We build small transfer axes for a large electronics manufacturer, who reopens our prices every year. We need a small three-phase AC servo motor with an encoder and finished leads, to run on the drive we already fit.

1. Output: 100 W, with 0.318 N m continuous at 3,000 rpm, 0.95 N m peak and 5,000 rpm top speed.
2. Drive: 100 V class, about 140 V on its bus, set for eight-pole motors. It gives 2 A continuous and 6 A peak per phase.
3. Feedback: 10,000 counts a turn, an index and three commutation signals, as RS-422 pairs. The drive supplies 5 V at up to 300 mA.
4. Mounting: our plate has a 30 H7 bore and two M4 tapped holes, opposite each other on a 46 mm circle, on a diagonal of the 40 mm square face. The screws go in from the motor's side.
5. Shaft: plain, 8 h6, ending 25 mm from the mounting face, for our clamp coupling.
6. Shaft loads: 76 N radial at 5 mm from the shaft's end, and 39 N axial either way.
7. Room: motors sit side by side, so the body stays within 40 x 40 mm, its label aside. Lead exits may stand up to 12 mm off one side. Behind the mounting face there is 85 mm.
8. Mass: at most 0.45 kg without leads and plugs, since one axis carries the next.
9. Surroundings: air up to 40 °C, dust and splashes; IP65 except at the shaft, which ends in a closed bay. The plate is aluminium, 200 x 200 x 6 mm.
10. Plugs: power on a four-way latching plug at 4.2 mm pitch; encoder on a 15-pin high-density D-sub with 4-40 UNC jack screws.
11. Volume and price: 30,000 a year. Aim for a factory cost of €45 with leads, and show where 3% a year can come out afterwards.

---

**What the shaft and the drive ask**

The rating is consistent: 0.318 N m x 314 rad/s = 100 W. The hard part is getting that from a 40 mm square while the mounting screws also need room inside it.

I place the bearing centres 3.5 and 51 mm behind the mounting face, a span of 47.5 mm. With 76 N acting 20 mm in front of the face, the front bearing carries 76 x 71 / 47.5 = 114 N and the rear one 38 N. So the front bearing is a 698 (8 x 19 x 6) and the rear a 696 (6 x 15 x 5). At a dynamic rating of about 2.2 kN, the front one lasts (2,240 / 114)³ = 7,600 million turns, or 42,000 h at 3,000 rpm. With 39 N of push and 20 N of spring, the rear one sees 0.56 x 38 + 1.55 x 59 = 113 N; at 1.73 kN it lasts 20,000 h. Their m5 shaft seats widen the inner rings, so I order clearance C3.

The shaft is C45, turned and ground. Its weakest loaded section is the 7.6 mm grinding undercut at the front bearing's shoulder: 38 N x 45.5 mm over 43 mm³ gives 40 MPa in bending. Peak torque adds 11 MPa of shear. With a notch factor of 3 on both they make 133 MPa together, about half of the 250 MPa that C45 endures in rotation.

**Four corners, two sets of screws**

Four tie screws would hold the housing evenly, but the M4 screws need two of the corners. I give them those two, relieved from the flange back, and put two M2.5 x 50 tie screws in the others. A 7 mm M4 head reaches to 19.5 mm from the axis, and the frame's relief lies at 19.25 mm, so the seated head clears by 0.25 mm, within which relief, paint and tapped holes must be held.

Two screws on one diagonal can't resist bending about that diagonal except by preload. The rear bearing puts 38 N x 43 mm = 1.6 N m across the front joint. At a lever of 19 mm that needs under 100 N from both screws together; at 300 MPa they give 2 x 3.4 x 300 = 2,000 N.

For the middle of the housing I weigh three forms. A bare lamination stack is cheapest, but leaves 84 sheet edges to seal. A die-cast tube needs draft: 38 mm at 1.2° costs 0.8 mm of a 2 mm wall. A sawn 6063-T6 extrusion has the corner reliefs in its section for nothing and needs boring, one notch and a few holes. It wins. The two brackets and the encoder cap are shallow and full of bosses, so they are die-cast in A380 and machined only where they locate, seal, take screws or pass close to other parts.

**Torque from a 36 mm core**

The drive fixes eight poles. Nine slots would use the copper better, but pull the rotor to one side as it turns. Twelve slots are balanced, and the coils simply run U, V, W four times round.

Separate teeth could be wound fuller, but they must be joined and held round. The price aim settles it: one-piece stamped rings, wound by needle. The slot mouth is 1.4 mm for a needle of 0.85 mm. The stack is 84 sheets of 0.35 mm M270-35A, 29.4 mm long. Each tooth is 2.7 mm wide and collects from 5.3 mm of bore, so about 0.8 T in the gap becomes 1.6 T in the tooth.

Each tooth gets 42 turns of 0.355 mm wire. I estimate 0.183 N m/A, hence 1.75 A rated and, with some saturation, 5.4 A peak. At 5,000 rpm that constant means 0.183 / 3 x 524 = 32 V per phase, or 78 V peak between lines, which leaves 62 V of the bus for the winding's resistance and inductance.

Heat is the price of the small section. Four coils of 3.2 m make 2.2 ohm a phase, so 3 x 1.75² x 2.2 = 20 W cold, and more when hot. The stack is therefore shrunk into the frame, with 0.06 mm of interference. At 160 °C the frame opens 0.12 mm, so the stack drops in. At 80 K warm, 36 x 11e-6 x 80 = 0.03 mm of the grip is lost and half remains.

Glass-filled PBT rings insulate both ends. The rear one is moulded round 24 pins, which a ring-shaped board joins in star. Epoxy covers the board and its live joints.

The rotor has eight loaf magnets on a sintered core. Pressing gives the flats and spacing ribs without milling. A magnet of 2.4 g pulls outward with 0.0024 x 0.0085 x 524² = 5.6 N at top speed; over 160 mm² of glue that is 0.035 MPa, where it holds several even hot, and a glass-fibre wrap backs it up. Over the wrap the rotor is 19.7 mm, in a 20.4 mm bore: 0.35 mm of air.

**Keeping 0.2 mm at the code disc**

A magnetic chip at the shaft's end would be simpler, but it divides a single period per turn, so a slightly off-centre magnet needs correcting motor by motor. I choose a 2,500-line glass disc, which gives 10,000 counts, with a bought sensor that comes with its mask aligned.

The disc runs 0.2 mm from the mask, so the rear bearing must locate the shaft. Fixed at the front, over 50 mm of steel shaft in an aluminium housing would shift the disc 50 x 11e-6 x 60 = 0.03 mm over 60 K. From the rear bearing's shoulder it is under 5 mm of steel and 0.003 mm. A steel retainer clamps the rear outer ring, and a 20 N wave washer pushes the front one backward. That washer sits partly inside the height of the pilot, which saves length.

The encoder base is die-cast. Its pillars are milled to height from its foot, and a picked shim under the disc hub takes up the remaining tolerances. Slots under its two screws turn the base 2.7° each way to set the zero, and notches in the board let a driver reach them while the encoder reads.

**Leads and sealing**

The power lead leaves forward along the body. Its outlet straddles the joint between frame and rear bracket, over a moulded gasket. The encoder lead leaves straight out of the cap. Both outlets are PBT hoods with a lower deck for the screws, so the heads stay below the roof. Each lead has a crimped flange behind its grommet, which takes pull and twist off the solder and the plug. An O-ring seals the cap, and liquid gasket the two spigots. The earth core is the longest of the four, so it is strained last.

**Building and opening it**

The wound stack drops into the hot frame; the power lead is soldered on and the board potted. The rotor is built up with the rear bearing already clamped in its bracket, then goes in from the back. Front bracket and tie screws follow, then base, shim, disc and board. The encoder plug passes through the cap before the cap closes, and a loop in its cores lets the cap be held aside later. The emitter is soldered to the board and cemented to the base, so changing the board means unsoldering two legs.

**Against the brief**

- Output and current: 1.75 A rated and 5.4 A peak, against 2 A and 6 A, are estimates; to be tested. Top speed isn't shown until the winding's inductance is worked out and its voltage added to the 78 V.
- Feedback: counts, index and commutation tracks met. The board has no separate line driver, so the sensor chip must drive the RS-422 pairs itself; that and the supply current, 300 mA at most, are to be tested. If it can't, the board needs a driver.
- Mounting and shaft: met, with a 29.99 mm pilot (h7 from 29.979) and a 7.995 mm shaft (h6 from 7.991), 25 mm long. The M4 heads have no room for washers.
- Radial load: met, 133 of 250 MPa at the undercut, notch included.
- Axial load: carried both ways, with at most 39 + 20 = 59 N on the rear bearing. A 39 N pull beats the 20 N spring, though, and I estimate that the disc gap can open from 0.2 to 0.34 mm. Signal quality there is to be tested.
- Room: missed for the encoder lead, which leaves square to the outlet side and needs more than 12 mm for its bend. The body and outlets do fit, with 40 mm square, 75 mm behind the face and 9.3 mm off the side; the drawings must make 40 mm the upper limit, paint included. Before release a wider outlet, with a narrower grommet and clamp, must turn it forward instead, past the power outlet on the tie screw's side, where (40 - 22) / 2 = 9 mm are free for the 6 mm lead. The other side is cut away there for an M4 screw. Still to be worked out are a wider pad on the cap, clear of the cap screw and of the tie screw's head, which stands 0.5 mm past the cap's foot; the seal on that pad; and the way of the 15 cores across to the lead. The model doesn't have this change yet: it still shows the straight encoder outlet.
- Mass: about 0.40 kg without plugs, 0.43 kg with them; met on the estimate against 0.45 kg, to be weighed.
- Heat: I expect about 108 °C in the winding, whose class F insulation allows 155 °C, and 91 °C at the encoder, whose socket allows 105 °C. There is no thermal sensor, so the drive must limit the current by calculation. To be tested.
- IP65: to be tested. The shaft has only a 0.3 mm gap and no lip seal, as the closed bay allows.
- Plugs: met, with four latched ways at 4.2 mm, and a DE-15 with 4-40 UNC jack screws.
- Cost: not costed, and so missed for now. The extruded frame, die-cast brackets, one-piece sheets and sintered core serve it. I have not yet shown where the yearly 3% comes from. Every piece and the assembly time must be priced at 30,000 a year against the €45, and the first year's 0.03 x 45 = €1.35 sought in the glass disc and its sensor, the finished leads and the machining of the castings.

design.py (build123d, millimetres) builds the pieces and their assembly, and ends with product, the parts list, where each made piece names the folder of its shop programs. Its other words: bodies: what moves as one, the first standing still; joins: how the copies of a body hold; joints: a tree, each at 0 in the pose drawn; cables: drawn only; order: each copy with the way it comes from, and how far; show: about six seconds of the product at work; stands: false if it is held, hung or bolted down; mounted: what a wall, door or bench holds; in_place: wound, tied or threaded where it sits; yearly: how many are made in a year; spec: the ratings, loads, sizes and flows of such a product; drives: what moves each axis; tools: tool points with their payload. Part 1 of 2:

FILE: design.py
"""AC servo motor, 40 mm frame, 100 W: three-phase, 12 slots, 8 poles, with an optical encoder and its two leads."""

import math

from build123d import *


# Motor coordinates: z runs along the shaft from the mounting face to the back, and the outlets stand on the +y side.

# Body
SIDE, CORNER_R, EDGE_R = 40, 2, 0.5
RELIEF, RELIEF_R = 8, 5.5  # two corners give way to the heads of the M4 mounting screws
REAR_RELIEF_R = 6  # makes up for the rear bracket's draft, and leaves the cap a land at these corners
DRAFT, CORE_DRAFT = 1.2, 3
FLANGE_T, FRONT_L, FRAME_L, REAR_L, RIM_L, CAP_L = 5, 8, 38, 7.5, 2, 19.5
Z_REAR = FRONT_L + FRAME_L
BACK = REAR_L + RIM_L
Z_CAP = Z_REAR + BACK
PILOT_D, PILOT_L, MOUNT_PCD, MOUNT_D = 29.99, 2.5, 46, 4.5  # 40 mm servo flange: pilot 30 h7, two M4 on a 46 mm circle
RECESS_D, RECESS_L, SHAFT_HOLE_D = 18, 0.6, 8.6
TIE_AT = [(17.3, -17.3), (-17.3, 17.3)]
TIE_L, TIE_HOLE_D, TIE_TAP_L = 50, 3, 5.2
FRAME_BORE, FRAME_STEP_D, FRAME_MOUTH_D, FRAME_SEAT_L = 36, 35.7, 36.8, 1.4
SPIGOT_L, SPIGOT_WALL, SPIGOT_PLAY = 1.3, 0.8, 0.03
DOWEL_D, DOWEL_L, DOWEL_PILOT_D, DOWEL_SLIP_D = 2, 6, 1.8, 2.05  # ISO 2338 m6, pressed into one piece and free in the other
DOWEL_AT, DOWEL_IN, DOWEL_HOLE_L = (12.5, -17.3), 3.5, 3  # one at each end of the frame clocks the bracket
LEAD_IN = 0.3
LABEL_W, LABEL_L, LABEL_T, LABEL_R, LABEL_AT = 25, 13, 0.1, 1, (2, 27.5)
PITCH = {2: 0.4, 2.5: 0.45}

# Bearings as bore, outside, width, outside of the inner ring, outside of the shield
BEARING_698, BEARING_696 = (8, 19, 6, 11.5, 16.2), (6, 15, 5, 8.9, 12.8)
SEAT_GRIP, SEAT_PLAY = 0.008, 0.01  # shaft seats m5, housing seats H7
Z_FRONT_BEARING, Z_REAR_BEARING = 0.5, Z_REAR + 2.5
SHIM_T, WAVE_GAP, WAVE_T, WAVE_H, WASHER_ID, WASHER_OD = 0.2, 0.8, 0.25, 1, 16.2, 18.8
Z_SPRING = Z_FRONT_BEARING - SHIM_T - WAVE_GAP
FRONT_HUB_R, FRONT_HUB_L, FRONT_HUB_CHAMFER, FRONT_FLOOR = 11.3, 5.4, 0.9, 2.2
POCKET_R, POCKET_STEP, Z_POCKET_STEP = 17.25, 0.55, 4.6
REAR_HUB_R, REAR_HUB_FACE, REAR_FLOOR, LIP_D = 9.8, 2.7, 7.3, 12.6  # the bearing, 4.88 to 5 wide, stands 0.08 to 0.2 proud of the hub, so the retainer always clamps it
RETAINER_T, RETAINER_D, RETAINER_EAR_R, RETAINER_R, RETAINER_ANGLE = 2, 19, 3.2, 10.3, 45
RETAINER_HOLE_D, RETAINER_SINK_D, RETAINER_SCREW_L, RETAINER_TAP_L, SIDE_TAP_L = 2.2, 4.7, 6, 4.6, 4.6
BOSS_W, BASE_RIB_FACE, SIDE_BOSS_W, SIDE_BOSS_Y, SIDE_BOSS_FACE, CAP_BOSS_FACE = 5.8, 4.5, 5.4, 13.4, 1.3, 12.2

# Stator
TEETH, SHEETS, END_SHEETS, SHEET_T = 12, 84, 6, 0.35
STACK_L = SHEETS * SHEET_T
Z_STACK = FRONT_L + FRAME_SEAT_L
Z_STACK_END = Z_STACK + STACK_L
SHRINK_FIT = 0.06  # the frame goes on at 160 C; 0.027 of this is left when the motor runs 80 K warm
STACK_D = FRAME_BORE + SHRINK_FIT
STATOR_BORE, TOOTH_W, TIP_Y, YOKE_R, SLOT_MOUTH, SLOT_R = 20.4, 2.7, 10.85, 16.2, 1.4, 0.2
PEG_Y, PEG_HOLE_D, PEG_D, PEG_L, NOTCH_D, NOTCH_ANGLES = 16.1, 1.1, 1.16, 1.3, 1.2, (90, 210, 330)
GATE_D = 0.8  # on the tip of one peg; the end sheets' holes run 0.8 past the pegs, which leaves room for its vestige
LINER_T, LINER_OUT, LINER_PLAY = 0.15, 1.5, 0.05  # each liner stands out of both ends of the stack, and into the insulators
PLATE_H = LINER_OUT + LINER_PLAY
FORMER_W, FORMER_H, FORMER_R = TOOTH_W + 2 * LINER_T, 2, 0.4
FRONT_CHEEK_BORE, REAR_CHEEK_BORE, INNER_CHEEK_H, OUTER_CHEEK_H = 20.6, STATOR_BORE, 3.5, 4.3
FRONT_CHEEK_R, FRONT_CHEEK_T, REAR_CHEEK_R, REAR_CHEEK_T = 17.05, 1, 17.6, 1.7
POST_H, POST_W, WIRE_SLOT = 3.7, 6, 1
WIRE_D, WIRE_PITCH, TAIL_R = 0.39, 0.4, 0.5  # 0.355 wire, drawn over its enamel
LAYERS, OUTER_TURN_Y = (12, 10, 10, 7, 4), 15.6  # 42 whole turns a tooth give 0.183 N m/A
LAYER_STEP = 0.34  # each layer lies in the grooves of the one below, which leaves a lane of 1.0 for a needle of 0.85
PIN_D, PIN_L, PIN_CHAMFER, PIN_X, PIN_Y, PIN_FLOOR = 0.5, 3.3, 0.1, 2.3, 16.65, 2.2
PIN_BOSS_D = 4 * PIN_D  # each pin stands two diameters from every edge of the plastic
RING_OD, RING_ID, RING_T, PIN_HOLE_D = 35.4, 21.4, 0.8, 0.75
Z_RING = Z_STACK_END + OUTER_CHEEK_H
TAB_W, TAB_Y, TAB_PLAY, LEAD_PITCH, LEAD_Y, LEAD_HOLE_D = 7.6, 24.2, 0.6, 2.5, 22.7, 1
RESIN_R, RESIN_OVER_EDGE, RESIN_OVER_PINS, RESIN_OVER_TAB = 17.4, 0.6, 1.2, 1.7  # from the board's back face

# Rotor
SHAFT_D, SHAFT_OUT, TIP_CHAMFER = 7.995, 25, 0.4  # 8 h6
SHOULDER_D, COLLAR_D, COLLAR_L, NECK_D, TAIL_NECK_D, TAIL_D = 10, 12, 1.5, 7.6, 5.8, 4.99
CORE_BORE, CORE_FLAT, CORE_PLAY, CORE_AF = 9, 3.9, 0.04, 15
UNDERCUT_W, UNDERCUT_DEPTH, CENTRE_D, TAIL_FLAT = 1, 0.2, 2, 2
POLES, ROTOR_D, WRAP_T = 8, 19.4, 0.15  # air gap 0.35
MAGNET_W, CROWN_R = 5.5, 6.5  # this width and crown keep the cogging under 2% of the rated torque
MAGNET_PLAY, CORE_RIB_D = 0.06, 17
Z_TAIL_STEP, Z_TAIL = Z_CAP + 2.3, Z_CAP + 7.7
GAP_SHIM_OD, GAP_SHIM_T = 10, 0.3  # picked from 0.1 to 0.5 by gauging from the tail's step to the pillars, it sets the disc 0.2 from the mask
Z_HUB = Z_TAIL_STEP + GAP_SHIM_T
FLAT_ANGLE = 225  # where the shaft's flats point: a key reaches the set screw there

# Encoder, with heights from the rear bracket's back face
BASE_D, BASE_T, BASE_SPIGOT_L, BASE_HOLE_D, BASE_SCREW_R, BASE_SLOT_L, BASE_SLOT_W = 35, 2, 1.3, 7, 15, 1.4, 2.4
PILLAR_D, PILLAR_R, PILLAR_ANGLES, PILLAR_H, PILLAR_TAP_L, PILLAR_DRAFT = 4.4, 15.2, (30, 150, 300), 9, 4.5, 1.8
BOARD_DOWEL_ANGLES, GUARD_R, GUARD_T, GUARD_H = (60, 240), 14.2, 1.6, 8.7
TRACK_R, EMITTER_D, EMITTER_L, LENS_H, NEST_D, NEST_H, NEST_SLOT = 11, 4.7, 3.5, 1, 8, 5.5, 3.2
LEG_D, LEG_X, LEG_Y, LEG_Z, LEG_HOLE_D = 0.45, 1, -15.5, 0.8, 0.8
HUB_D, HUB_L, HUB_BORE, HUB_NOSE_L, SET_SCREW_Z = 12, 4.4, 5, 0.8, 2.2
DISC_D, DISC_BORE, DISC_FLAT, DISC_PLAY, DISC_T, MASK_T, SENSOR_W, SENSOR_T = 25.4, 8, 3.4, 0.02, 0.5, 0.4, 5, 0.9
HUB_NOSE_D, HUB_FLAT = DISC_BORE - DISC_PLAY, DISC_FLAT - DISC_PLAY
BOARD_D, BOARD_T, BOARD_HOLE_D, BOARD_NOTCH_W, BOARD_NOTCH_Y, DRIVER_W = 34.4, 1.2, 2.2, 9, 14.8, 4.6
WAYS, WAY_PITCH, SOCKET_Y, SOCKET_L, SOCKET_H, PLUG_IN, PLUG_OUT, WAY_H = 15, 1, 7.6, 5.35, 4.7, 3.4, 1.7, 1.8  # Molex Pico-Clasp, side entry
RISER_Y, LOOP_H = 16, 16.5  # the cores come up behind the guard wall, and lie in a loop over the board

# Cap and its seal
RIM_R, EAR_R, EAR_AT, CAP_FLANGE_T = 19.8, 2.1, [(17.7, -12.1), (-17.7, 12.1)], 2.5
CAP_R, CAP_EDGE_R, CAP_BLEND_R = 19.4, 1.8, 1.2
CAP_BORE_R, CAP_WALL, CAP_DRAFT, EAR_HOLE_D, EAR_TAP_L = 17.8, 1.5, 1.6, 2.2, 4.4
SEAL_CORD, GLAND_LEG = 1, 1.4  # the O-ring lies round the encoder base, and a bevel in the cap's mouth presses it on the bracket: squeezed 18%, the gland 80% full
GLAND_R = BASE_D / 2 + GLAND_LEG

# Outlets
OUTLET_W, OUTLET_R, OUTLET_WALL, OUTLET_DRAFT, OUTLET_SCREW_X, OUTLET_HOLE_D = 22, 2, 1.5, 1.5, 8, 2.8
POWER_OUTLET = dict(front=33.5, block=45.3, step=47.3, screw=50.3, back=54.7, high=9.3, deck=6.2)
SIGNAL_OUTLET = dict(front=55.7, block=67.1, step=67.9, screw=70.5, back=73.7, high=7, deck=4.2)
LEAD_D, GREY_D, CORE_D, SIGNAL_D = 6, 5, 1.2, 0.55
POWER_LEAD_H, Z_SIGNAL_LEAD, PAD_L = 3.9, 61.9, 18.5
CAP_HOLE_W, CAP_HOLE_L = 9, 6.6  # the encoder's plug passes end on, with its wires in it
CLAMP_W, CLAMP_H, CLAMP_T, CLAMP_R, CLAMP_PLAY, SLEEVE_D, SLEEVE_L, CRIMP_D = 12, 7, 0.6, 2, 0.1, 6.4, 2, 5.4
NOSE_D, GROMMET_W, GROMMET_L, BUSH_W, BUSH_L, BUSH_R, GROMMET_OUT = 7.8, 12, 2.5, 14.4, 9, 3, 1
GROMMET_BACK = OUTLET_WALL + 0.2 + GROMMET_L
GROMMET_BORE, NOSE_SQUEEZE, POWER_SQUEEZE, SIGNAL_SQUEEZE = 5.6, 0.3, 0.3, 0.8  # drawn as moulded; fitted, the power grommet is squeezed 28% round its lead, the other 13% onto the cap
BEAD_W, BEAD_T, REBATE_W, REBATE_L = 0.8, 1.4, 0.7, 1.1  # the gasket under the power outlet is squeezed 21%
LUG_T, LUG_OD, LUG_REACH, LUG_ANGLE, BARREL_D, BARREL_L, LOCK_T = 0.5, 5, 5, 50, 2, 2.2, 0.6

# Plugs, tie and terminal
HOOD_L, HOOD_W, HOOD_T, HOOD_EAR_W, HOOD_EAR_L, HOOD_WALL, HOOD_R = 38, 20, 16, 31, 7, 1.5, 0.7
HOOD_TIP_T, HOOD_EAR_BEVEL = 13.4, 2.5
HOOD_SCREW, HOOD_SEAT, JACK_PITCH, JACK_Z = (7, -26.5), 4, 25, -11  # D-sub shell size E, jack screws 4-40 UNC
PLUG_L, PLUG_W, PLUG_PITCH, CONTACT_D, CONTACT_L = 25, 10, 4.2, 2.6, 16
TIE_W, TIE_T = 3.6, 1

ROLL, LEAN = 30, 18
AXIS_Z = (SIDE / 2 - CORNER_R) * (math.sin(math.radians(ROLL)) + math.cos(math.radians(ROLL))) + CORNER_R
MOTOR = Pos(0, 0, AXIS_Z) * Rot(-ROLL, 0, 0) * Plane((0, 0, 0), (0, 0, 1), (-1, 0, 0)).location
DSUB_Z = (HOOD_EAR_W / 2 - HOOD_R) * math.cos(math.radians(LEAN)) + (HOOD_TIP_T / 2 - HOOD_R) * math.sin(math.radians(LEAN)) + HOOD_R
DSUB = Pos(76, 83, DSUB_Z) * Rot(0, 0, -11) * Rot(LEAN, 0, 0) * Plane((0, 0, 0), (0, 0, 1), (1, 0, 0)).location
PLUG = Pos(20, 107.5, PLUG_W / 2) * Rot(0, 0, 15) * Plane((0, 0, 0), (0, 0, 1), (1, 0, 0)).location
TIE = Pos(15.5, 84, 16) * Rot(0, 0, 10) * Plane.YZ.location
RING_TERMINAL = Pos(-40.2, 49.8, 0) * Rot(0, 0, -10)


def tan(degrees):
    return math.tan(math.radians(degrees))


def polar(radius, degrees):
    return radius * math.cos(math.radians(degrees)), radius * math.sin(math.radians(degrees))


MOUNT_AT = [polar(MOUNT_PCD / 2, a) for a in (45, 225)]
RETAINER_AT = [polar(RETAINER_R, RETAINER_ANGLE + a) for a in (0, 180)]
BASE_SCREW_AT = [(BASE_SCREW_R, 0), (-BASE_SCREW_R, 0)]
PILLAR_AT = [polar(PILLAR_R, a) for a in PILLAR_ANGLES]
BOARD_DOWEL_AT = [polar(PILLAR_R, a) for a in BOARD_DOWEL_ANGLES]
BOARD_DOWEL_IN = DOWEL_L - BOARD_T
LEAD_AT = [(k * LEAD_PITCH, LEAD_Y) for k in (-1, 0, 1)]
TOOTH_ANGLES = [k * 360 / TEETH for k in range(TEETH)]
HALF_SLOT = 180 / TEETH
UP = (Align.CENTER, Align.CENTER, Align.MIN)
DOWN = (Align.CENTER, Align.CENTER, Align.MAX)
FLIP = Rot(0, 180, 0)


def outline(*corners, on=Plane.XY):
    """A closed sketch through corners (u, v), or (u, v, radius) where they are rounded."""
    with BuildSketch(on) as sketch:
        Polygon(*[c[:2] for c in corners], align=None)
        for u, v, radius in (c for c in corners if len(c) == 3):
            fillet(sketch.vertices().sort_by_distance((u, v, 0))[0], radius)
    return sketch.sketch


def half_section(*corners):
    """The sketch of a revolve about z, from corners (r, z)."""
    return outline(*corners, on=Plane.XZ)


def drafted(sketch, height, angle=DRAFT):
    """A prism that stands on z = 0, with its walls leaning in."""
    with BuildPart() as prism:
        extrude(sketch, height, dir=(0, 0, 1))
        draft(prism.faces().filter_by(Plane.XY, reverse=True), Plane.XY, angle)
    return prism.part


def blind_thread(places, d, depth):
    """Tapped holes that run in -z of their places, with the tap drill 1.7 pitches deeper."""
    with Locations(*places):
        Cylinder(d / 2, depth, align=DOWN, mode=Mode.SUBTRACT)
        Cylinder((d - PITCH[d]) / 2, depth + 1.7 * PITCH[d], align=DOWN, mode=Mode.SUBTRACT)


def dowel_seats(places, depth):
    """Reamed holes that run in -z of their places; the dowel stops where the reamer did, and the drill goes 1 deeper."""
    with Locations(*places):
        Cylinder(DOWEL_D / 2, depth, align=DOWN, mode=Mode.SUBTRACT)
        Cylinder(DOWEL_PILOT_D / 2, depth + 1, align=DOWN, mode=Mode.SUBTRACT)


def keyed(d, flat):
    """A circle with a flat on its +y side."""
    with BuildSketch() as section:
        Circle(d / 2)
        with Locations((0, flat)):
            Rectangle(d, d, align=(Align.CENTER, Align.MIN), mode=Mode.SUBTRACT)
    return section.sketch


def on_outlet_side(x, z, height=0):
    """A place on the outlet side of the motor, with its z pointing out and its y to the back."""
    return Plane((x, SIDE / 2 + height, z), (-1, 0, 0), (0, 1, 0)).location


def body_section(relieved=True, relief_r=RELIEF_R):
    with BuildSketch() as section:
        RectangleRounded(SIDE, SIDE, CORNER_R)
        if relieved:
            with Locations((SIDE / 2, SIDE / 2), (-SIDE / 2, -SIDE / 2)):
                RectangleRounded(2 * RELIEF, 2 * RELIEF, relief_r, mode=Mode.SUBTRACT)
            fillet([v for v in section.vertices() if abs(abs(v.X + v.Y) - (SIDE - RELIEF)) < 0.01], EDGE_R)
    return section.sketch


def rim_section(radius):
    """Where cap and rear bracket meet: a circle, filled out to the two screw ears and the outlet side."""
    ear_y, flat = abs(EAR_AT[0][1]) + EAR_R, SIDE / 2 - RELIEF - 0.3
    with BuildSketch() as rim:
        Circle(radius)
        add(outline((0, -ear_y), (RIM_R, -ear_y, EAR_R), (RIM_R, flat, EDGE_R), (0, flat)))
        add(outline((0, ear_y), (-RIM_R, ear_y, EAR_R), (-RIM_R, 0), (2 - RIM_R, -5), (0, 0)))
        add(outline((flat, 0), (flat, RIM_R, EDGE_R), (-flat, RIM_R, EDGE_R), (-flat, 0)))
    return rim.sketch


def spigot_section(d, way):
    """The ring that centres a bracket in the frame, standing on z = 0."""
    outer, tip = (d - SPIGOT_PLAY) / 2, way * SPIGOT_L
    return half_section((0, 0), (outer, 0), (outer, tip - way * LEAD_IN), (outer - LEAD_IN, tip), (0, tip))


def inside_corners(part):
    """The sharp edges at which a part is hollow."""
    sides = {}
    for face in part.faces():
        for edge in face.edges():
            sides.setdefault(edge, []).append(face.normal_at(edge @ 0.5))
    return [edge for edge, n in sides.items() if len(n) == 2 and n[0].dot(n[1]) < 0.95 and part.is_inside(edge @ 0.5 + (n[0] - n[1]).normalized() * 0.03)]


def side_bosses(places, floor, face):
    """Bosses inside the wall on the outlet side, which keep its screw holes blind."""
    half, wall = SIDE_BOSS_W / 2, FRAME_BORE / 2
    for x in places:
        extrude(outline((x + half, wall), (x - half, wall), (x - half, SIDE_BOSS_Y, 1), (x + half, SIDE_BOSS_Y, 1), on=Plane.XY.offset(floor)), face - floor, taper=CORE_DRAFT)


# ---------------------------------------------------------------- housing


def make_front_bracket():
    seat, wall, top = (BEARING_698[1] + SEAT_PLAY) / 2, POCKET_R, FRONT_L + SPIGOT_L
    cored, hub_edge = wall - POCKET_STEP, FRONT_HUB_L - FRONT_HUB_CHAMFER
    with BuildPart() as bracket:
        add(drafted(body_section(relieved=False), FLANGE_T))
        add(drafted(body_section(), FRONT_L))
        revolve(half_section((0, 0), (PILOT_D / 2, 0), (PILOT_D / 2, LEAD_IN - PILOT_L), (PILOT_D / 2 - LEAD_IN, -PILOT_L), (0, -PILOT_L)))
        revolve(Pos(0, 0, FRONT_L) * spigot_section(FRAME_STEP_D, 1))
        # room for the coil ends round the bearing hub; its wall is bored true to the spigot where the insulator goes in
        revolve(half_section((0, top), (wall, top), (wall, Z_POCKET_STEP), (cored, Z_POCKET_STEP), (cored - (Z_POCKET_STEP - FRONT_FLOOR) * tan(CORE_DRAFT), FRONT_FLOOR, 1),
                             (FRONT_HUB_R + (hub_edge - FRONT_FLOOR) * tan(CORE_DRAFT), FRONT_FLOOR, 1), (FRONT_HUB_R, hub_edge), (FRONT_HUB_R - FRONT_HUB_CHAMFER, FRONT_HUB_L), (0, FRONT_HUB_L)), mode=Mode.SUBTRACT)
        # bearing seat, shaft gap and the recess in the pilot
        revolve(half_section((0, FRONT_HUB_L), (seat + LEAD_IN, FRONT_HUB_L), (seat, FRONT_HUB_L - LEAD_IN), (seat, Z_SPRING), (SHAFT_HOLE_D / 2, Z_SPRING),
                             (SHAFT_HOLE_D / 2, RECESS_L - PILOT_L), (RECESS_D / 2, RECESS_L - PILOT_L), (RECESS_D / 2, -PILOT_L), (0, -PILOT_L)), mode=Mode.SUBTRACT)
        with Locations(*MOUNT_AT):
            Hole(MOUNT_D / 2)
        blind_thread([(x, y, FRONT_L) for x, y in TIE_AT], 2.5, TIE_TAP_L)
        with Locations((*DOWEL_AT, FRONT_L)):
            Cylinder(DOWEL_SLIP_D / 2, DOWEL_HOLE_L, align=DOWN, mode=Mode.SUBTRACT)
    return bracket.part


def make_frame():
    bore, step, mouth, seat = FRAME_BORE / 2, FRAME_STEP_D / 2, FRAME_MOUTH_D / 2, FRAME_SEAT_L
    with BuildPart() as frame:
        extrude(body_section(), FRAME_L)
        # the stack goes in from the back, up to the step; the wider mouth takes the rear bracket
        revolve(half_section((0, 0), (step + LEAD_IN, 0), (step, LEAD_IN), (step, seat), (bore, seat), (bore, FRAME_L - seat - (mouth - bore)), (mouth, FRAME_L - seat),
                             (mouth, FRAME_L - LEAD_IN), (mouth + LEAD_IN, FRAME_L), (0, FRAME_L)), mode=Mode.SUBTRACT)
        with Locations(*TIE_AT):
            Hole(TIE_HOLE_D / 2)
        dowel_seats([Pos(*DOWEL_AT, 0) * FLIP, Pos(*DOWEL_AT, FRAME_L)], DOWEL_IN)
        # way out for the tab of the connection board
        with Locations((0, SIDE / 2, Z_RING - TAB_PLAY - FRONT_L)):
            Box(TAB_W + 2 * TAB_PLAY, RELIEF, FRAME_L, align=UP, mode=Mode.SUBTRACT)
    return frame.part


def rear_bracket_body():
    wall, section = FRAME_MOUTH_D / 2 - SPIGOT_WALL, body_section(relief_r=REAR_RELIEF_R)
    with BuildPart() as bracket:
        extrude(section, REAR_L)
        with Locations((0, 0, REAR_L)):
            add(drafted(rim_section(RIM_R), RIM_L))
        add(drafted(section, BACK), mode=Mode.INTERSECT)
        revolve(spigot_section(FRAME_MOUTH_D, -1))
        # milled seat of the power outlet
        with Locations(on_outlet_side(0, BACK / 2)):
            Box(OUTLET_W, BACK, 0.6, align=DOWN)
        # room round the bearing hub
        revolve(half_section((0, -SPIGOT_L), (wall, -SPIGOT_L), (wall - (REAR_FLOOR + SPIGOT_L) * tan(CORE_DRAFT), REAR_FLOOR, 1),
                             (REAR_HUB_R + (REAR_FLOOR - REAR_HUB_FACE) * tan(CORE_DRAFT), REAR_FLOOR, 1), (REAR_HUB_R, REAR_HUB_FACE), (0, REAR_HUB_FACE)), mode=Mode.SUBTRACT)
        # bosses for the retainer, the encoder base, the outlet and the earth screw
        with BuildSketch(Plane.XY.offset(REAR_FLOOR)):
            with Locations(*RETAINER_AT):
                Circle(BOSS_W / 2)
        extrude(amount=REAR_HUB_FACE - REAR_FLOOR, taper=CORE_DRAFT)
        with BuildSketch(Plane.XY.offset(REAR_FLOOR)):
            Rectangle(2 * wall + 1, BOSS_W)
        extrude(amount=BASE_RIB_FACE - REAR_FLOOR, taper=CORE_DRAFT)
        side_bosses((-OUTLET_SCREW_X, 0, OUTLET_SCREW_X), REAR_FLOOR, SIDE_BOSS_FACE)
        fillet([e for e in inside_corners(bracket.part) if SIDE_BOSS_FACE - 0.1 < e.center().Z < REAR_FLOOR + 0.1 and math.hypot(e.center().X, e.center().Y) < wall + 0.1], 0.5)
    return bracket.part


def make_rear_bracket():
    seat, shoulder, screw_z = (BEARING_696[1] + SEAT_PLAY) / 2, Z_REAR_BEARING + BEARING_696[2] - Z_REAR, POWER_OUTLET["screw"] - Z_REAR
    with BuildPart() as bracket:
        add(rear_bracket_body())
        # bearing seat; its lip centres the encoder base
        revolve(half_section((0, REAR_HUB_FACE), (seat + LEAD_IN, REAR_HUB_FACE), (seat, REAR_HUB_FACE + LEAD_IN), (seat, shoulder), (LIP_D / 2, shoulder),
                             (LIP_D / 2, BACK - LEAD_IN), (LIP_D / 2 + LEAD_IN, BACK), (0, BACK)), mode=Mode.SUBTRACT)
        with Locations(*TIE_AT):
            Hole(TIE_HOLE_D / 2)
        with Locations(DOWEL_AT):
            Cylinder(DOWEL_SLIP_D / 2, DOWEL_HOLE_L, align=UP, mode=Mode.SUBTRACT)
        blind_thread([Pos(x, y, REAR_HUB_FACE) * FLIP for x, y in RETAINER_AT], 2, RETAINER_TAP_L)
        with Locations(*BASE_SCREW_AT):
            Hole(1)
        blind_thread([(x, y, BACK) for x, y in EAR_AT], 2, EAR_TAP_L)
        blind_thread([on_outlet_side(x, screw_z) for x in (-OUTLET_SCREW_X, 0, OUTLET_SCREW_X)], 2.5, SIDE_TAP_L)
    return bracket.part


def pad_section():
    """The pad under the encoder outlet, seen from outside."""
    foot = OUTLET_W / 2 + 0.5
    top = foot - PAD_L * tan(DRAFT)
    return outline((-foot, 0), (foot, 0), (top, PAD_L, 1), (-top, PAD_L, 1), on=Plane.XZ)


def flange_blend():
    """The blend from the cap's flange up into its barrel, which stops short of the screw heads."""
    foot, top = CAP_R - CAP_FLANGE_T * tan(DRAFT), CAP_FLANGE_T + 2 * CAP_BLEND_R
    corner = half_section((CAP_BORE_R, 1), (foot + 2 * CAP_BLEND_R, 1), (foot + 2 * CAP_BLEND_R, CAP_FLANGE_T - 0.2), (foot, CAP_FLANGE_T, CAP_BLEND_R), (foot - 0.3, top), (CAP_BORE_R, top))
    with BuildPart() as blend:
        for start in (-27, 153):
            revolve(Rot(0, 0, start) * corner, revolution_arc=87)
        add(drafted(rim_section(CAP_BORE_R), top), mode=Mode.INTERSECT)
    return blend.part


def cap_body():
    ceiling, taper = CAP_L - CAP_WALL, tan(CAP_DRAFT)
    with BuildPart() as cap:
        revolve(half_section((0, 0), (CAP_R, 0), (CAP_R - CAP_L * tan(DRAFT), CAP_L, CAP_EDGE_R), (0, CAP_L)))
        extrude(pad_section(), SIDE / 2, dir=(0, 1, 0))
        fillet([e for e in cap.edges(Select.NEW) if e.center().Z > 1], 0.8)
        add(drafted(rim_section(CAP_BORE_R), CAP_FLANGE_T))
        add(flange_blend())
        # room for the encoder
        revolve(half_section((0, 0), (CAP_BORE_R, 0), (CAP_BORE_R - ceiling * taper, ceiling, 0.8), (0, ceiling)), mode=Mode.SUBTRACT)
        side_bosses((-OUTLET_SCREW_X, OUTLET_SCREW_X), ceiling, CAP_BOSS_FACE)
    return cap.part


def make_encoder_cap():
    with BuildPart() as cap:
        add(cap_body())
        with Locations(*EAR_AT):
            Cylinder(EAR_HOLE_D / 2, CAP_FLANGE_T, align=UP, mode=Mode.SUBTRACT)
        # bevel for the O-ring
        revolve(half_section((0, 0), (GLAND_R, 0), (GLAND_R - GLAND_LEG, GLAND_LEG), (0, GLAND_LEG)), mode=Mode.SUBTRACT)
        # way for the lead, and the pocket that keeps its clamp from turning or being pushed in
        with BuildSketch(on_outlet_side(0, Z_SIGNAL_LEAD - Z_CAP)):
            SlotOverall(CAP_HOLE_W, CAP_HOLE_L)
        extrude(amount=-SIDE / 4, mode=Mode.SUBTRACT)
        with BuildSketch(on_outlet_side(0, Z_SIGNAL_LEAD - Z_CAP)):
            RectangleRounded(CLAMP_W + CLAMP_PLAY, CLAMP_H + CLAMP_PLAY, CLAMP_R)
        extrude(amount=-CLAMP_T, mode=Mode.SUBTRACT)
        blind_thread([on_outlet_side(x, SIGNAL_OUTLET["screw"] - Z_CAP) for x in (-OUTLET_SCREW_X, OUTLET_SCREW_X)], 2.5, SIDE_TAP_L)
    return cap.part


def make_bearing_retainer():  # its two countersunk screws centre it
    with BuildPart() as retainer:
        with BuildSketch() as plate:
            Circle(RETAINER_D / 2)
            SlotCenterToCenter(2 * RETAINER_R, 2 * RETAINER_EAR_R)
            fillet([v for v in plate.vertices() if abs(v.X) < RETAINER_R - 0.1 and abs(v.Y) > 1], 1)
            Circle(LIP_D / 2, mode=Mode.SUBTRACT)
        extrude(amount=RETAINER_T)
        with Locations((0, 0, RETAINER_T)), PolarLocations(RETAINER_R, 2):
            CounterSinkHole(RETAINER_HOLE_D / 2, RETAINER_SINK_D / 2, counter_sink_angle=90)
    return retainer.part


def make_label():
    with BuildPart() as label:
        with BuildSketch():
            RectangleRounded(LABEL_W, LABEL_L, LABEL_R)
        extrude(amount=LABEL_T)
    return label.part


# ---------------------------------------------------------------- stator


def in_slot(*corners):
    """Corners beside a tooth that stands on +y, turned so that the slot lies on +y, with their mirror images."""
    left = [(*tuple(Vector(x, y).rotate(Axis.Z, HALF_SLOT))[:2], *radius) for x, y, *radius in corners]
    return left + [(-x, *rest) for x, *rest in reversed(left) if abs(x) > 1e-6]


def slot_room(depth=0):
    """The room for the coils between two teeth, on +y, with its walls drawn in by depth."""
    side, low, radius = TOOTH_W / 2 + depth, TIP_Y + depth, SLOT_R + LINER_T - depth
    with BuildSketch() as room:
        add(outline(*in_slot((low * tan(HALF_SLOT), low), (side, low, radius), (side, STACK_D / 2))))
        Circle(YOKE_R - depth, mode=Mode.INTERSECT)
        fillet(room.vertices().group_by(Axis.Y)[-1], radius)
    return room.sketch


def slot_mouth():
    """The gap between two tooth tips, on +y."""
    with BuildSketch() as mouth:
        with Locations((0, TIP_Y)):
            Rectangle(SLOT_MOUTH, 4)
    return mouth.sketch


def slot_section(depth=0):
    with BuildSketch() as slot:
        add([slot_room(depth), slot_mouth()])
        fillet([v for v in slot.vertices() if abs(abs(v.X) - SLOT_MOUTH / 2) < 0.01 and v.Y > STATOR_BORE / 2], SLOT_R)
    return slot.sketch


def toothed_ring(outer_d, bore, depth=0):
    with BuildSketch() as section:
        Circle(outer_d / 2)
        Circle(bore / 2, mode=Mode.SUBTRACT)
        with PolarLocations(0, TEETH, HALF_SLOT):
            add(slot_section(depth), mode=Mode.SUBTRACT)
    return section.sketch


def make_stator_lamination():  # one ring with twelve teeth, wound by needle
    with BuildPart() as sheet:
        with BuildSketch():
            add(toothed_ring(STACK_D, STATOR_BORE))
            with Locations(*[polar(STACK_D / 2, a) for a in NOTCH_ANGLES]):  # the stacking and shrinking jigs clock the sheets by these
                Circle(NOTCH_D / 2, mode=Mode.SUBTRACT)
        extrude(amount=SHEET_T)
    return sheet.part


def make_end_lamination():  # only the sheets at the two ends have holes for the insulators' pegs, since these narrow the flux's way
    with BuildPart() as sheet:
        add(make_stator_lamination())
        with PolarLocations(PEG_Y, TEETH):
            Hole(PEG_HOLE_D / 2)
    return sheet.part


def make_slot_liner():
    with BuildPart() as liner:
        with BuildSketch():
            add(slot_room())
            add([slot_room(LINER_T), slot_mouth()], mode=Mode.SUBTRACT)
        extrude(amount=STACK_L + 2 * LINER_OUT)
    return liner.part


def insulator(outer_r, cheek_t, bore):
    """One ring over all twelve teeth. The liners reach through its plate, and the formers and cheeks above the plate shut them in."""
    inner_cheek, outer_cheek, half = TIP_Y + LINER_T, outer_r - cheek_t, FORMER_W / 2
    with BuildPart() as former:
        extrude(outline((-half, PLATE_H), (half, PLATE_H), (half, FORMER_H, FORMER_R), (-half, FORMER_H, FORMER_R), on=Plane.XZ.offset(-inner_cheek)), YOKE_R - inner_cheek, dir=(0, 1, 0))
    with BuildPart() as peg:
        Cylinder(PEG_D / 2, PEG_L, align=DOWN)
        chamfer(peg.edges().group_by(Axis.Z)[0], LEAD_IN)
    with BuildPart() as cap:
        extrude(toothed_ring(2 * outer_r, bore, -LINER_PLAY), PLATE_H)
        with BuildSketch(Plane.XY.offset(PLATE_H)):
            Circle(outer_r)
            Circle(outer_cheek, mode=Mode.SUBTRACT)
        extrude(amount=OUTER_CHEEK_H - PLATE_H)
        with BuildSketch(Plane.XY.offset(PLATE_H)):
            RegularPolygon(inner_cheek, TEETH, major_radius=False, rotation=HALF_SLOT)
            Circle(bore / 2, mode=Mode.SUBTRACT)
            with PolarLocations(0, TEETH, HALF_SLOT):
                add(slot_mouth(), mode=Mode.SUBTRACT)
        extrude(amount=INNER_CHEEK_H - PLATE_H)
        with PolarLocations(0, TEETH):
            add(former.part)
        with PolarLocations(PEG_Y, TEETH):  # pressed into the end sheets, they hold the ring while it is wound
            add(peg.part)
        with Locations((0, PEG_Y)):  # land of the gate
            Cylinder(GATE_D / 2, PEG_L, align=DOWN)
    return cap.part


def make_front_insulator():
    return insulator(FRONT_CHEEK_R, FRONT_CHEEK_T, FRONT_CHEEK_BORE)


def rear_insulator_body():
    with BuildPart() as cap:
        add(insulator(REAR_CHEEK_R, REAR_CHEEK_T, REAR_CHEEK_BORE))
        # a boss round each pin; below the pin, in the plate, it gives way to the liners
        with Locations(*pin_places()):
            Cylinder(PIN_BOSS_D / 2, POST_H, align=UP)
        with BuildSketch():
            with PolarLocations(0, TEETH, HALF_SLOT):
                add(slot_room(-LINER_PLAY))
        extrude(amount=PLATE_H, mode=Mode.SUBTRACT)
        # behind each tooth the cheek is lower, for the wire's ends, and slit for its start
        for width, height in ((POST_W, POST_H), (WIRE_SLOT, FORMER_H)):
            with Locations((0, 0, height)), PolarLocations(YOKE_R, TEETH):
                Box(4, width, OUTER_CHEEK_H, align=UP, mode=Mode.SUBTRACT)
    return cap.part


def make_rear_insulator():  # moulded round its 24 pins; the connection board rests on its outer cheek
    with BuildPart() as cap:
        add(rear_insulator_body())
        with Locations(*[(x, y, PIN_FLOOR) for x, y in pin_places()]):
            add(make_terminal_pin(), mode=Mode.SUBTRACT)
    return cap.part


def make_terminal_pin():
    with BuildPart() as pin:
        Cylinder(PIN_D / 2, PIN_L, align=UP)
        chamfer(pin.edges().filter_by(GeomType.CIRCLE), PIN_CHAMFER)
    return pin.part


def coil_path():
    """The wire's corners with their radii: from the start pin through the slot in the cheek, round the tooth layer by layer, and over the cheek to the finish pin."""
    turns, top = [], STACK_L / 2 + FORMER_H + WIRE_PITCH / 2
    for k, count in enumerate(LAYERS):
        outermost = OUTER_TURN_Y - WIRE_PITCH * (0.5 if k % 2 else min(k, 1))
        wide, radius = (FORMER_W + WIRE_PITCH) / 2 + k * LAYER_STEP, FORMER_R + WIRE_PITCH / 2 + k * LAYER_STEP
        back, front = top + k * LAYER_STEP, -top - k * WIRE_PITCH  # the turns step over at the front end, so there the layers don't nest
        turns += [(wide, y, back, radius, front) for y in sorted((outermost - n * WIRE_PITCH for n in range(count)), reverse=k % 2 == 0)]
    (first_y, first_z), (last_y, last_z) = turns[0][1:3], turns[-1][1:3]
    beside, over = (PIN_D + WIRE_D) / 2, STACK_L / 2 + POST_H + WIRE_PITCH / 2
    path = [((-PIN_X - PIN_D / 2, PIN_Y + beside, over), 0), ((0, PIN_Y + beside, over), TAIL_R), ((0, PIN_Y + beside, first_z), TAIL_R), ((0, first_y, first_z), TAIL_R)]
    for before, (x, y, back, r, front) in zip(turns, turns[1:]):
        rides_up = abs(before[1] - y) < 0.75 * WIRE_PITCH  # onto a new layer at the outer cheek
        crossing = (((before[0] + x) / 2, y + WIRE_PITCH, front), (before[3] + r) / 2) if rides_up else ((*before[:2], front), before[3])
        path += [(before[:3], before[3]), crossing, ((-x, y, front), r), ((-x, y, back), r)]
    return path + [((0, last_y, last_z), TAIL_R), ((PIN_X - beside - 0.5, last_y, last_z + WIRE_PITCH), TAIL_R), ((PIN_X - beside, OUTER_TURN_Y, last_z + WIRE_PITCH), TAIL_R),
                   ((PIN_X - beside, PIN_Y + PIN_D / 2, last_z + WIRE_PITCH), 0)]


def make_coil():
    corners, radii = zip(*coil_path())
    with BuildPart() as coil:
        with BuildLine() as wire:
            FilletPolyline(*corners, radius=radii[1:-1])
        with BuildSketch(Plane(corners[0], z_dir=(1, 0, 0))):
            Circle(WIRE_D / 2)
        sweep(path=wire.wire())
    return coil.part


def pin_places():
    """Start and finish pin of each tooth."""
    return [tuple(Vector(x, PIN_Y).rotate(Axis.Z, a))[:2] for a in TOOTH_ANGLES for x in (-PIN_X, PIN_X)]


def connection_board_section():
    with BuildSketch() as section:
        Circle(RING_OD / 2)
        Rectangle(TAB_W, TAB_Y, align=(Align.CENTER, Align.MIN))
        fillet([v for v in section.vertices() if v.Y > RING_ID / 2], 0.5)
        Circle(RING_ID / 2, mode=Mode.SUBTRACT)
    return section.sketch


def make_connection_board():  # joins the coils in star, and reaches into the power outlet with its tab
    with BuildPart() as board:
        extrude(connection_board_section(), RING_T)
        with Locations(*pin_places()):
            Hole(PIN_HOLE_D / 2)
        with Locations(*LEAD_AT):
            Hole(LEAD_HOLE_D / 2)
    return board.part


def make_potting():  # shuts in the board, its tab and every live joint, and fills the frame's notch; the resin between the coils isn't drawn
    bore, inner, edge, pins, tab = FRAME_BORE / 2, REAR_CHEEK_BORE / 2, RING_T + RESIN_OVER_EDGE, RING_T + RESIN_OVER_PINS, RING_T + RESIN_OVER_TAB
    past_spigot, tip = FRAME_MOUTH_D / 2 + 0.2, TAB_Y + TAB_PLAY
    with BuildPart() as resin:
        extrude(outline((inner, -TAB_PLAY), (tip, -TAB_PLAY), (tip, tab), (past_spigot, tab), (past_spigot, edge), (inner, edge), on=Plane.YZ), TAB_W / 2 + TAB_PLAY, both=True)
        Cylinder(REAR_CHEEK_R, 2 * tab, mode=Mode.SUBTRACT)
        revolve(half_section((REAR_CHEEK_R, -OUTER_CHEEK_H), (bore, -OUTER_CHEEK_H), (bore, edge), (RESIN_R, edge), (RESIN_R, pins), (inner, pins), (inner, 0), (REAR_CHEEK_R, 0)))
        extrude(connection_board_section(), RING_T, mode=Mode.SUBTRACT)
        with Locations(*pin_places()):
            Cylinder(PIN_HOLE_D / 2, PIN_FLOOR + PIN_L - OUTER_CHEEK_H, align=UP, mode=Mode.SUBTRACT)
        with Locations(*[(x, y, -OUTER_CHEEK_H) for x, y in pin_places()]):
            Cylinder(PIN_BOSS_D / 2, POST_H, align=UP, mode=Mode.SUBTRACT)
        with Locations(*LEAD_AT):
            Cylinder(CORE_D / 2 + 0.1, TAB_PLAY, align=DOWN, mode=Mode.SUBTRACT)
    return resin.part


# ---------------------------------------------------------------- rotor


def shaft_corners():
    """The shaft's outline (r, z) from tip to tail, without its undercuts."""
    out, front, core, rear = SHAFT_D / 2, (BEARING_698[0] + SEAT_GRIP) / 2, (CORE_BORE - CORE_PLAY) / 2, (BEARING_696[0] + SEAT_GRIP) / 2
    shoulder, rear_end = Z_FRONT_BEARING + BEARING_698[2], Z_REAR_BEARING + BEARING_696[2]
    return [(out - TIP_CHAMFER, -SHAFT_OUT), (out, TIP_CHAMFER - SHAFT_OUT), (out, -1), (front, 0), (front, shoulder), (SHOULDER_D / 2, shoulder),
            (SHOULDER_D / 2, Z_STACK - COLLAR_L), (COLLAR_D / 2, Z_STACK - COLLAR_L), (COLLAR_D / 2, Z_STACK), (core, Z_STACK), (core, Z_STACK_END),
            (NECK_D / 2, Z_STACK_END + 1), (NECK_D / 2, Z_REAR_BEARING), (rear, Z_REAR_BEARING), (rear, rear_end), (TAIL_NECK_D / 2, rear_end + 0.5),
            (TAIL_NECK_D / 2, Z_TAIL_STEP), (TAIL_D / 2, Z_TAIL_STEP), (TAIL_D / 2, Z_TAIL - LEAD_IN), (TAIL_D / 2 - LEAD_IN, Z_TAIL)]


UNDERCUTS = [(BEARING_698[0] / 2 - UNDERCUT_DEPTH, Z_FRONT_BEARING + BEARING_698[2] - UNDERCUT_W), (BEARING_696[0] / 2 - UNDERCUT_DEPTH, Z_REAR_BEARING), (CORE_BORE / 2 - UNDERCUT_DEPTH, Z_STACK)]


def make_shaft():
    centre = CENTRE_D / 2 / tan(30)
    with BuildPart() as shaft:
        revolve(half_section((0, centre - SHAFT_OUT), (CENTRE_D / 2, -SHAFT_OUT), *shaft_corners(), (CENTRE_D / 2, Z_TAIL), (0, Z_TAIL - centre)))
        for r, z in UNDERCUTS:  # run-out for the grinding wheel
            revolve(half_section((r, z), (COLLAR_D, z), (COLLAR_D, z + UNDERCUT_W), (r, z + UNDERCUT_W)), mode=Mode.SUBTRACT)
        # two flats in line clock the magnets to the code disc
        for flat, z in ((CORE_FLAT - CORE_PLAY / 2, Z_STACK), (TAIL_FLAT, Z_TAIL_STEP)):
            with Locations((0, flat, z)):
                Box(COLLAR_D, COLLAR_D, STACK_L + 1, align=(Align.CENTER, Align.MIN, Align.MIN), mode=Mode.SUBTRACT)
    return shaft.part


def core_bore():
    return keyed(CORE_BORE, CORE_FLAT)


def core_section():
    with BuildSketch() as section:
        Circle(CORE_RIB_D / 2)
        with PolarLocations(CORE_AF / 2, POLES):
            Rectangle(2, MAGNET_W + MAGNET_PLAY, align=(Align.MIN, Align.CENTER), mode=Mode.SUBTRACT)
    return section.sketch


def make_rotor_core():  # one flat for each magnet, between low ribs that space them evenly
    with BuildPart() as core:
        extrude(core_section(), STACK_L)
        extrude(core_bore(), STACK_L, mode=Mode.SUBTRACT)
    return core.part


def make_magnet():
    with BuildPart() as magnet:
        with BuildSketch():
            with Locations((0, CORE_AF / 2)):
                Rectangle(MAGNET_W, ROTOR_D, align=(Align.CENTER, Align.MIN))
            with Locations((0, ROTOR_D / 2 - CROWN_R)):
                Circle(CROWN_R, mode=Mode.INTERSECT)
        extrude(amount=STACK_L)
    return magnet.part


def ring(inner_d, outer_d, length):
    with BuildPart() as piece:
        Cylinder(outer_d / 2, length, align=UP)
        Hole(inner_d / 2)
    return piece.part


def make_magnet_wrap():  # drawn tight from crown to crown
    with BuildPart() as wrap:
        with BuildSketch():
            RegularPolygon(ROTOR_D / 2 - CROWN_R, POLES)
            crowns = offset(amount=CROWN_R)
            offset(amount=WRAP_T)
            add(crowns, mode=Mode.SUBTRACT)
        extrude(amount=STACK_L)
    return wrap.part


def ball_row(bore, outside, width, play=0):
    """The ring that the balls sweep."""
    with Locations((0, 0, width / 2)):
        return Torus((bore + outside) / 4, 0.15 * (outside - bore) + play, mode=Mode.PRIVATE)


def make_inner_ring(bore, outside, width, shoulder, shield):
    with BuildPart() as inner:
        add(ring(bore, shoulder, width))
        chamfer(inner.edges().filter_by(GeomType.CIRCLE).group_by(SortBy.RADIUS)[0], 0.2)
        add(ball_row(bore, outside, width, 0.01), mode=Mode.SUBTRACT)
    return inner.part


def make_outer_ring(bore, outside, width, shoulder, shield):  # with its balls and shields
    gap, out, lip = shoulder / 2 + 0.03, outside / 2, shield / 2
    with BuildPart() as outer:
        revolve(half_section((gap, 0.3), (lip, 0.3), (lip, 0), (out, 0, 0.25), (out, width, 0.25), (lip, width), (lip, width - 0.3), (gap, width - 0.3)))
        add(ball_row(bore, outside, width))
    return outer.part


def make_wave_washer():
    rise = (WAVE_H - WAVE_T) / 2
    with BuildPart() as washer:
        rims = [Edge.make_spline([Vector(*polar(d / 2, a), rise * (1 + math.cos(math.radians(3 * a)))) for a in range(0, 360, 15)], periodic=True) for d in (WASHER_ID, WASHER_OD)]
        add(Solid.extrude(Face.make_surface_from_curves(*rims), (0, 0, WAVE_T)))
    return washer.part


def make_shim():
    return ring(WASHER_ID, WASHER_OD, SHIM_T)


# ---------------------------------------------------------------- encoder


def encoder_base_body():
    spigot = (LIP_D - SPIGOT_PLAY) / 2
    with BuildPart() as base:
        revolve(half_section((BASE_HOLE_D / 2, -BASE_SPIGOT_L), (spigot - LEAD_IN, -BASE_SPIGOT_L), (spigot, LEAD_IN - BASE_SPIGOT_L), (spigot, 0),
                             (BASE_D / 2, 0), (BASE_D / 2, BASE_T), (BASE_HOLE_D / 2, BASE_T)))
        with BuildSketch(Plane.XY.offset(BASE_T)):
            with Locations(*PILLAR_AT, *BOARD_DOWEL_AT):
                Circle(PILLAR_D / 2)
        extrude(amount=PILLAR_H - BASE_T, taper=PILLAR_DRAFT)
        # guard wall between the disc and the lead, from pillar to pillar; the board is its roof
        inner, outer, lean = GUARD_R - GUARD_T / 2, GUARD_R + GUARD_T / 2, (GUARD_H - BASE_T) * tan(PILLAR_DRAFT)
        guard = half_section((inner - 0.5, BASE_T), (inner, BASE_T + 0.5), (inner + lean, GUARD_H), (outer - lean, GUARD_H), (outer, BASE_T + 0.5), (outer + 0.5, BASE_T))
        revolve(Rot(0, 0, PILLAR_ANGLES[0]) * guard, revolution_arc=PILLAR_ANGLES[1] - PILLAR_ANGLES[0])
        # nest of the emitter, open toward the rim for its legs
        with BuildSketch(Plane.XY.offset(BASE_T)):
            with Locations((0, -TRACK_R)):
                Circle(NEST_D / 2)
        extrude(amount=NEST_H - BASE_T, taper=CORE_DRAFT)
        fillet(base.edges(Select.LAST).group_by(Axis.Z)[0], 0.5)
        with BuildSketch(Plane.XY.offset(BASE_T)):
            with Locations((0, -TRACK_R)):
                Circle(EMITTER_D / 2 + 0.05)
                Rectangle(NEST_SLOT, NEST_D / 2 + 1, align=(Align.CENTER, Align.MAX))
        extrude(amount=NEST_H, taper=-CORE_DRAFT, mode=Mode.SUBTRACT)
    return base.part


def make_encoder_base():
    with BuildPart() as base:
        add(encoder_base_body())
        # slots let the base turn a little, to set the encoder's zero
        with BuildSketch():
            with Locations(*BASE_SCREW_AT):
                SlotCenterToCenter(BASE_SLOT_L, BASE_SLOT_W, rotation=90)
        extrude(amount=BASE_T, mode=Mode.SUBTRACT)
        blind_thread([(x, y, PILLAR_H) for x, y in PILLAR_AT], 2, PILLAR_TAP_L)
        dowel_seats([(x, y, PILLAR_H) for x, y in BOARD_DOWEL_AT], BOARD_DOWEL_IN)
    return base.part


def make_emitter():  # its formed legs pass the rim of the disc on their way to the board
    top = PILLAR_H + BOARD_T + 0.6 - BASE_T
    with BuildPart() as emitter:
        revolve(half_section((0, 0), (EMITTER_D / 2, 0), (EMITTER_D / 2, EMITTER_L), (2, EMITTER_L), (1.2, EMITTER_L + LENS_H, 2), (0, EMITTER_L + LENS_H)))
        for x in (-LEG_X, LEG_X):
            with BuildLine() as leg:
                FilletPolyline((x, 0, LEG_Z), (x, LEG_Y + TRACK_R, LEG_Z), (x, LEG_Y + TRACK_R, top), radius=0.8)
            with BuildSketch(Plane((x, 0, LEG_Z), z_dir=(0, -1, 0))):
                Circle(LEG_D / 2)
            sweep(path=leg.line)
    return emitter.part


def hub_corners():
    return [(HUB_D / 2 - LEAD_IN, 0), (HUB_D / 2, LEAD_IN), (HUB_D / 2, HUB_L), (HUB_NOSE_D / 2, HUB_L), (HUB_NOSE_D / 2, HUB_L + HUB_NOSE_L - LEAD_IN), (HUB_NOSE_D / 2 - LEAD_IN, HUB_L + HUB_NOSE_L)]

def make_disc_hub():
    with BuildPart() as hub:
        revolve(half_section((HUB_BORE / 2, LEAD_IN), (HUB_BORE / 2 + LEAD_IN, 0), *hub_corners(), (HUB_BORE / 2, HUB_L + HUB_NOSE_L)))
        with Locations(Plane((0, 0, SET_SCREW_Z), z_dir=(0, 1, 0))):
            Cylinder(1.25, HUB_D, align=UP, mode=Mode.SUBTRACT)
        # a flat over the set screw clocks the disc
        with Locations((0, HUB_FLAT, HUB_L)):
            Box(HUB_D, HUB_D, HUB_NOSE_L, align=(Align.CENTER, Align.MIN, Align.MIN), mode=Mode.SUBTRACT)
    return hub.part


def make_gap_shim():
    return ring(HUB_BORE, GAP_SHIM_OD, GAP_SHIM_T)


def make_code_disc():  # its bore and flat are ground true to its tracks
    with BuildPart() as disc:
        Cylinder(DISC_D / 2, DISC_T, align=UP)
        extrude(keyed(DISC_BORE, DISC_FLAT), DISC_T, mode=Mode.SUBTRACT)
        with BuildSketch(Plane.XY.offset(DISC_T)):
            with PolarLocations(TRACK_R, 50):
                Rectangle(1, 0.6)
            with PolarLocations(TRACK_R + 1.1, 1):  # index
                Rectangle(0.5, 0.3)
            for phase in range(3):  # magnet position: four windows a track, 120 electrical degrees apart
                r = TRACK_R - 0.9 - 0.4 * phase
                for pair in range(POLES // 2):
                    SlotArc(Edge.make_circle(r, start_angle=90 * pair + 30 * phase, end_angle=90 * pair + 30 * phase + 45), 0.3)
        extrude(amount=-0.05, mode=Mode.SUBTRACT)
    return disc.part


def make_mask():
    with BuildPart() as mask:
        Box(SENSOR_W - 1, SENSOR_W - 0.5, MASK_T, align=UP)
    return mask.part


def make_photo_sensor():
    with BuildPart() as sensor:
        Box(SENSOR_W, SENSOR_W, SENSOR_T, align=UP)
    return sensor.part


def make_encoder_board():
    with BuildPart() as board:
        with BuildSketch():
            Circle(BOARD_D / 2)
            with Locations((0, BOARD_NOTCH_Y)):  # the cores come up here, outside the guard wall
                RectangleRounded(BOARD_NOTCH_W, BOARD_D, 1, align=(Align.CENTER, Align.MIN), mode=Mode.SUBTRACT)
            with PolarLocations(BASE_SCREW_R - DRIVER_W / 2, 2):  # the driver reaches the base's screws here, to set the zero while the encoder reads
                RectangleRounded(BOARD_D, DRIVER_W, 1, align=(Align.MIN, Align.CENTER), mode=Mode.SUBTRACT)
            with Locations(*PILLAR_AT):
                Circle(BOARD_HOLE_D / 2, mode=Mode.SUBTRACT)
            with Locations(*BOARD_DOWEL_AT):
                Circle(DOWEL_SLIP_D / 2, mode=Mode.SUBTRACT)
            with Locations((-LEG_X, LEG_Y), (LEG_X, LEG_Y)):
                Circle(LEG_HOLE_D / 2, mode=Mode.SUBTRACT)
        extrude(amount=BOARD_T)
    return board.part


def make_encoder_socket():  # its mouth is at y = 0
    with BuildPart() as socket:
        Box((WAYS + 2) * WAY_PITCH, SOCKET_L, SOCKET_H, align=(Align.CENTER, Align.MAX, Align.MIN))
        with Locations((0, 0, WAY_H)):
            Box((WAYS + 1) * WAY_PITCH, 2 * PLUG_IN, 2.2, mode=Mode.SUBTRACT)
            Box(3, 2 * PLUG_IN, 2.3, align=UP, mode=Mode.SUBTRACT)  # way for the latch, which also keys the plug
        with Locations((0, -1.6, WAY_H)):  # window for its barb
            Box(3, 1.4, SOCKET_H, align=UP, mode=Mode.SUBTRACT)
    return socket.part


def make_encoder_plug():
    latch = [(-PLUG_IN, 0), (-PLUG_IN, 2.2), (-2.2, 2.2), (-1, 2.65), (-1, 2.2), (PLUG_OUT, 2.2), (PLUG_OUT, 1.8), (0.6 - PLUG_IN, 1.8), (0.6 - PLUG_IN, 0)]
    with BuildPart() as plug:
        with Locations((0, -PLUG_IN, WAY_H)):
            Box((WAYS + 1) * WAY_PITCH, PLUG_IN + PLUG_OUT, 2.2, align=(Align.CENTER, Align.MIN, Align.CENTER))
        extrude(outline(*[(y, WAY_H + z) for y, z in latch], on=Plane.YZ), 1.4, both=True)
        with Locations(Plane((0, PLUG_OUT, WAY_H), (1, 0, 0), (0, 1, 0))):
            with GridLocations(WAY_PITCH, 1, WAYS, 1):
                Box(0.7, 1, 1.5, align=DOWN, mode=Mode.SUBTRACT)
    return plug.part


def make_cap_seal():
    with BuildPart() as seal:
        Torus((BASE_D + SEAL_CORD) / 2, SEAL_CORD / 2)
    return seal.part


# ---------------------------------------------------------------- outlets


def room_section(front, screw, back, wider=0, **_):  # narrows between the two screw bosses
    wall, outer, inner = OUTLET_WALL - wider, 0.8 + wider, 0.8
    half, neck, boss, rear = OUTLET_W / 2 - wall, OUTLET_SCREW_X - 2.7 + wider, screw - front - 2.7 + wider, back - front - wall
    right = [(half, wall, outer), (half, boss, outer), (neck, boss, inner), (neck, rear, outer)]
    return outline(*right, *[(-x, *rest) for x, *rest in reversed(right)])


def gasket_rebate():
    return drafted(room_section(**POWER_OUTLET, wider=REBATE_W), REBATE_L, OUTLET_DRAFT)


def outlet_room(front, block, step, screw, back, high, deck):
    wall, block, step, rear = OUTLET_WALL, block - front - 0.7, step - front - 0.7, back - front - OUTLET_WALL
    with BuildPart() as room:
        add(drafted(room_section(front, screw, back), high - wall, OUTLET_DRAFT))
        fillet(room.edges().group_by(Axis.Z)[-1], 0.4)
        extrude(outline((block, high - wall), (step, deck - wall), (rear, deck - wall), (rear, high), (block, high), on=Plane.YZ), OUTLET_W, both=True, mode=Mode.SUBTRACT)
    return room.part


def outlet(front, block, step, screw, back, high, deck):
    """A hood with a low deck for its two screws. It stands on z = 0, with its front face at y = 0."""
    length = back - front
    with BuildPart() as hood:
        with BuildSketch():
            RectangleRounded(OUTLET_W, length, OUTLET_R, align=(Align.CENTER, Align.MIN))
        extrude(amount=high, taper=OUTLET_DRAFT)
        fillet(hood.edges().group_by(Axis.Z)[-1], 1)
        extrude(outline((block - front, high), (step - front, deck), (length, deck), (length, high + 1), (block - front, high + 1), on=Plane.YZ), OUTLET_W, both=True, mode=Mode.SUBTRACT)
        add(outlet_room(front, block, step, screw, back, high, deck), mode=Mode.SUBTRACT)
        with Locations((-OUTLET_SCREW_X, screw - front), (OUTLET_SCREW_X, screw - front)):
            Hole(OUTLET_HOLE_D / 2)
    return hood.part


def nose_section(y, d=NOSE_D):
    """The arch in the power outlet's front wall, which the grommet's nose fills."""
    foot = d / 2 + POWER_LEAD_H * tan(OUTLET_DRAFT)
    with BuildSketch(Plane.XZ.offset(-y)) as arch:
        with BuildLine():
            Polyline((-d / 2, POWER_LEAD_H), (-foot, 0), (foot, 0), (d / 2, POWER_LEAD_H))
            ThreePointArc((d / 2, POWER_LEAD_H), (0, POWER_LEAD_H + d / 2 - 0.1), (-d / 2, POWER_LEAD_H))
        make_face()
    return arch.sketch


def make_power_outlet():
    with BuildPart() as hood:
        add(outlet(**POWER_OUTLET))
        extrude(nose_section(0), OUTLET_WALL + 0.5, dir=(0, 1, 0), mode=Mode.SUBTRACT)
        add(gasket_rebate(), mode=Mode.SUBTRACT)
        # two ribs stand behind the lead's clamp, which roof and frame keep from turning
        with BuildSketch(Plane.XY.offset(POWER_OUTLET["high"] - OUTLET_WALL)):
            with Locations(*[(way * (OUTLET_W / 2 - 4), GROMMET_BACK + CLAMP_T + 0.6) for way in (-1, 1)]):
                Rectangle(6, 1.2)
        extrude(amount=OUTLET_WALL + BEAD_T + 0.2 - POWER_OUTLET["high"], taper=1)
    return hood.part


def make_encoder_outlet():
    with BuildPart() as hood:
        add(outlet(**SIGNAL_OUTLET))
        with Locations((0, Z_SIGNAL_LEAD - SIGNAL_OUTLET["front"])):
            Hole(NOSE_D / 2)
    return hood.part
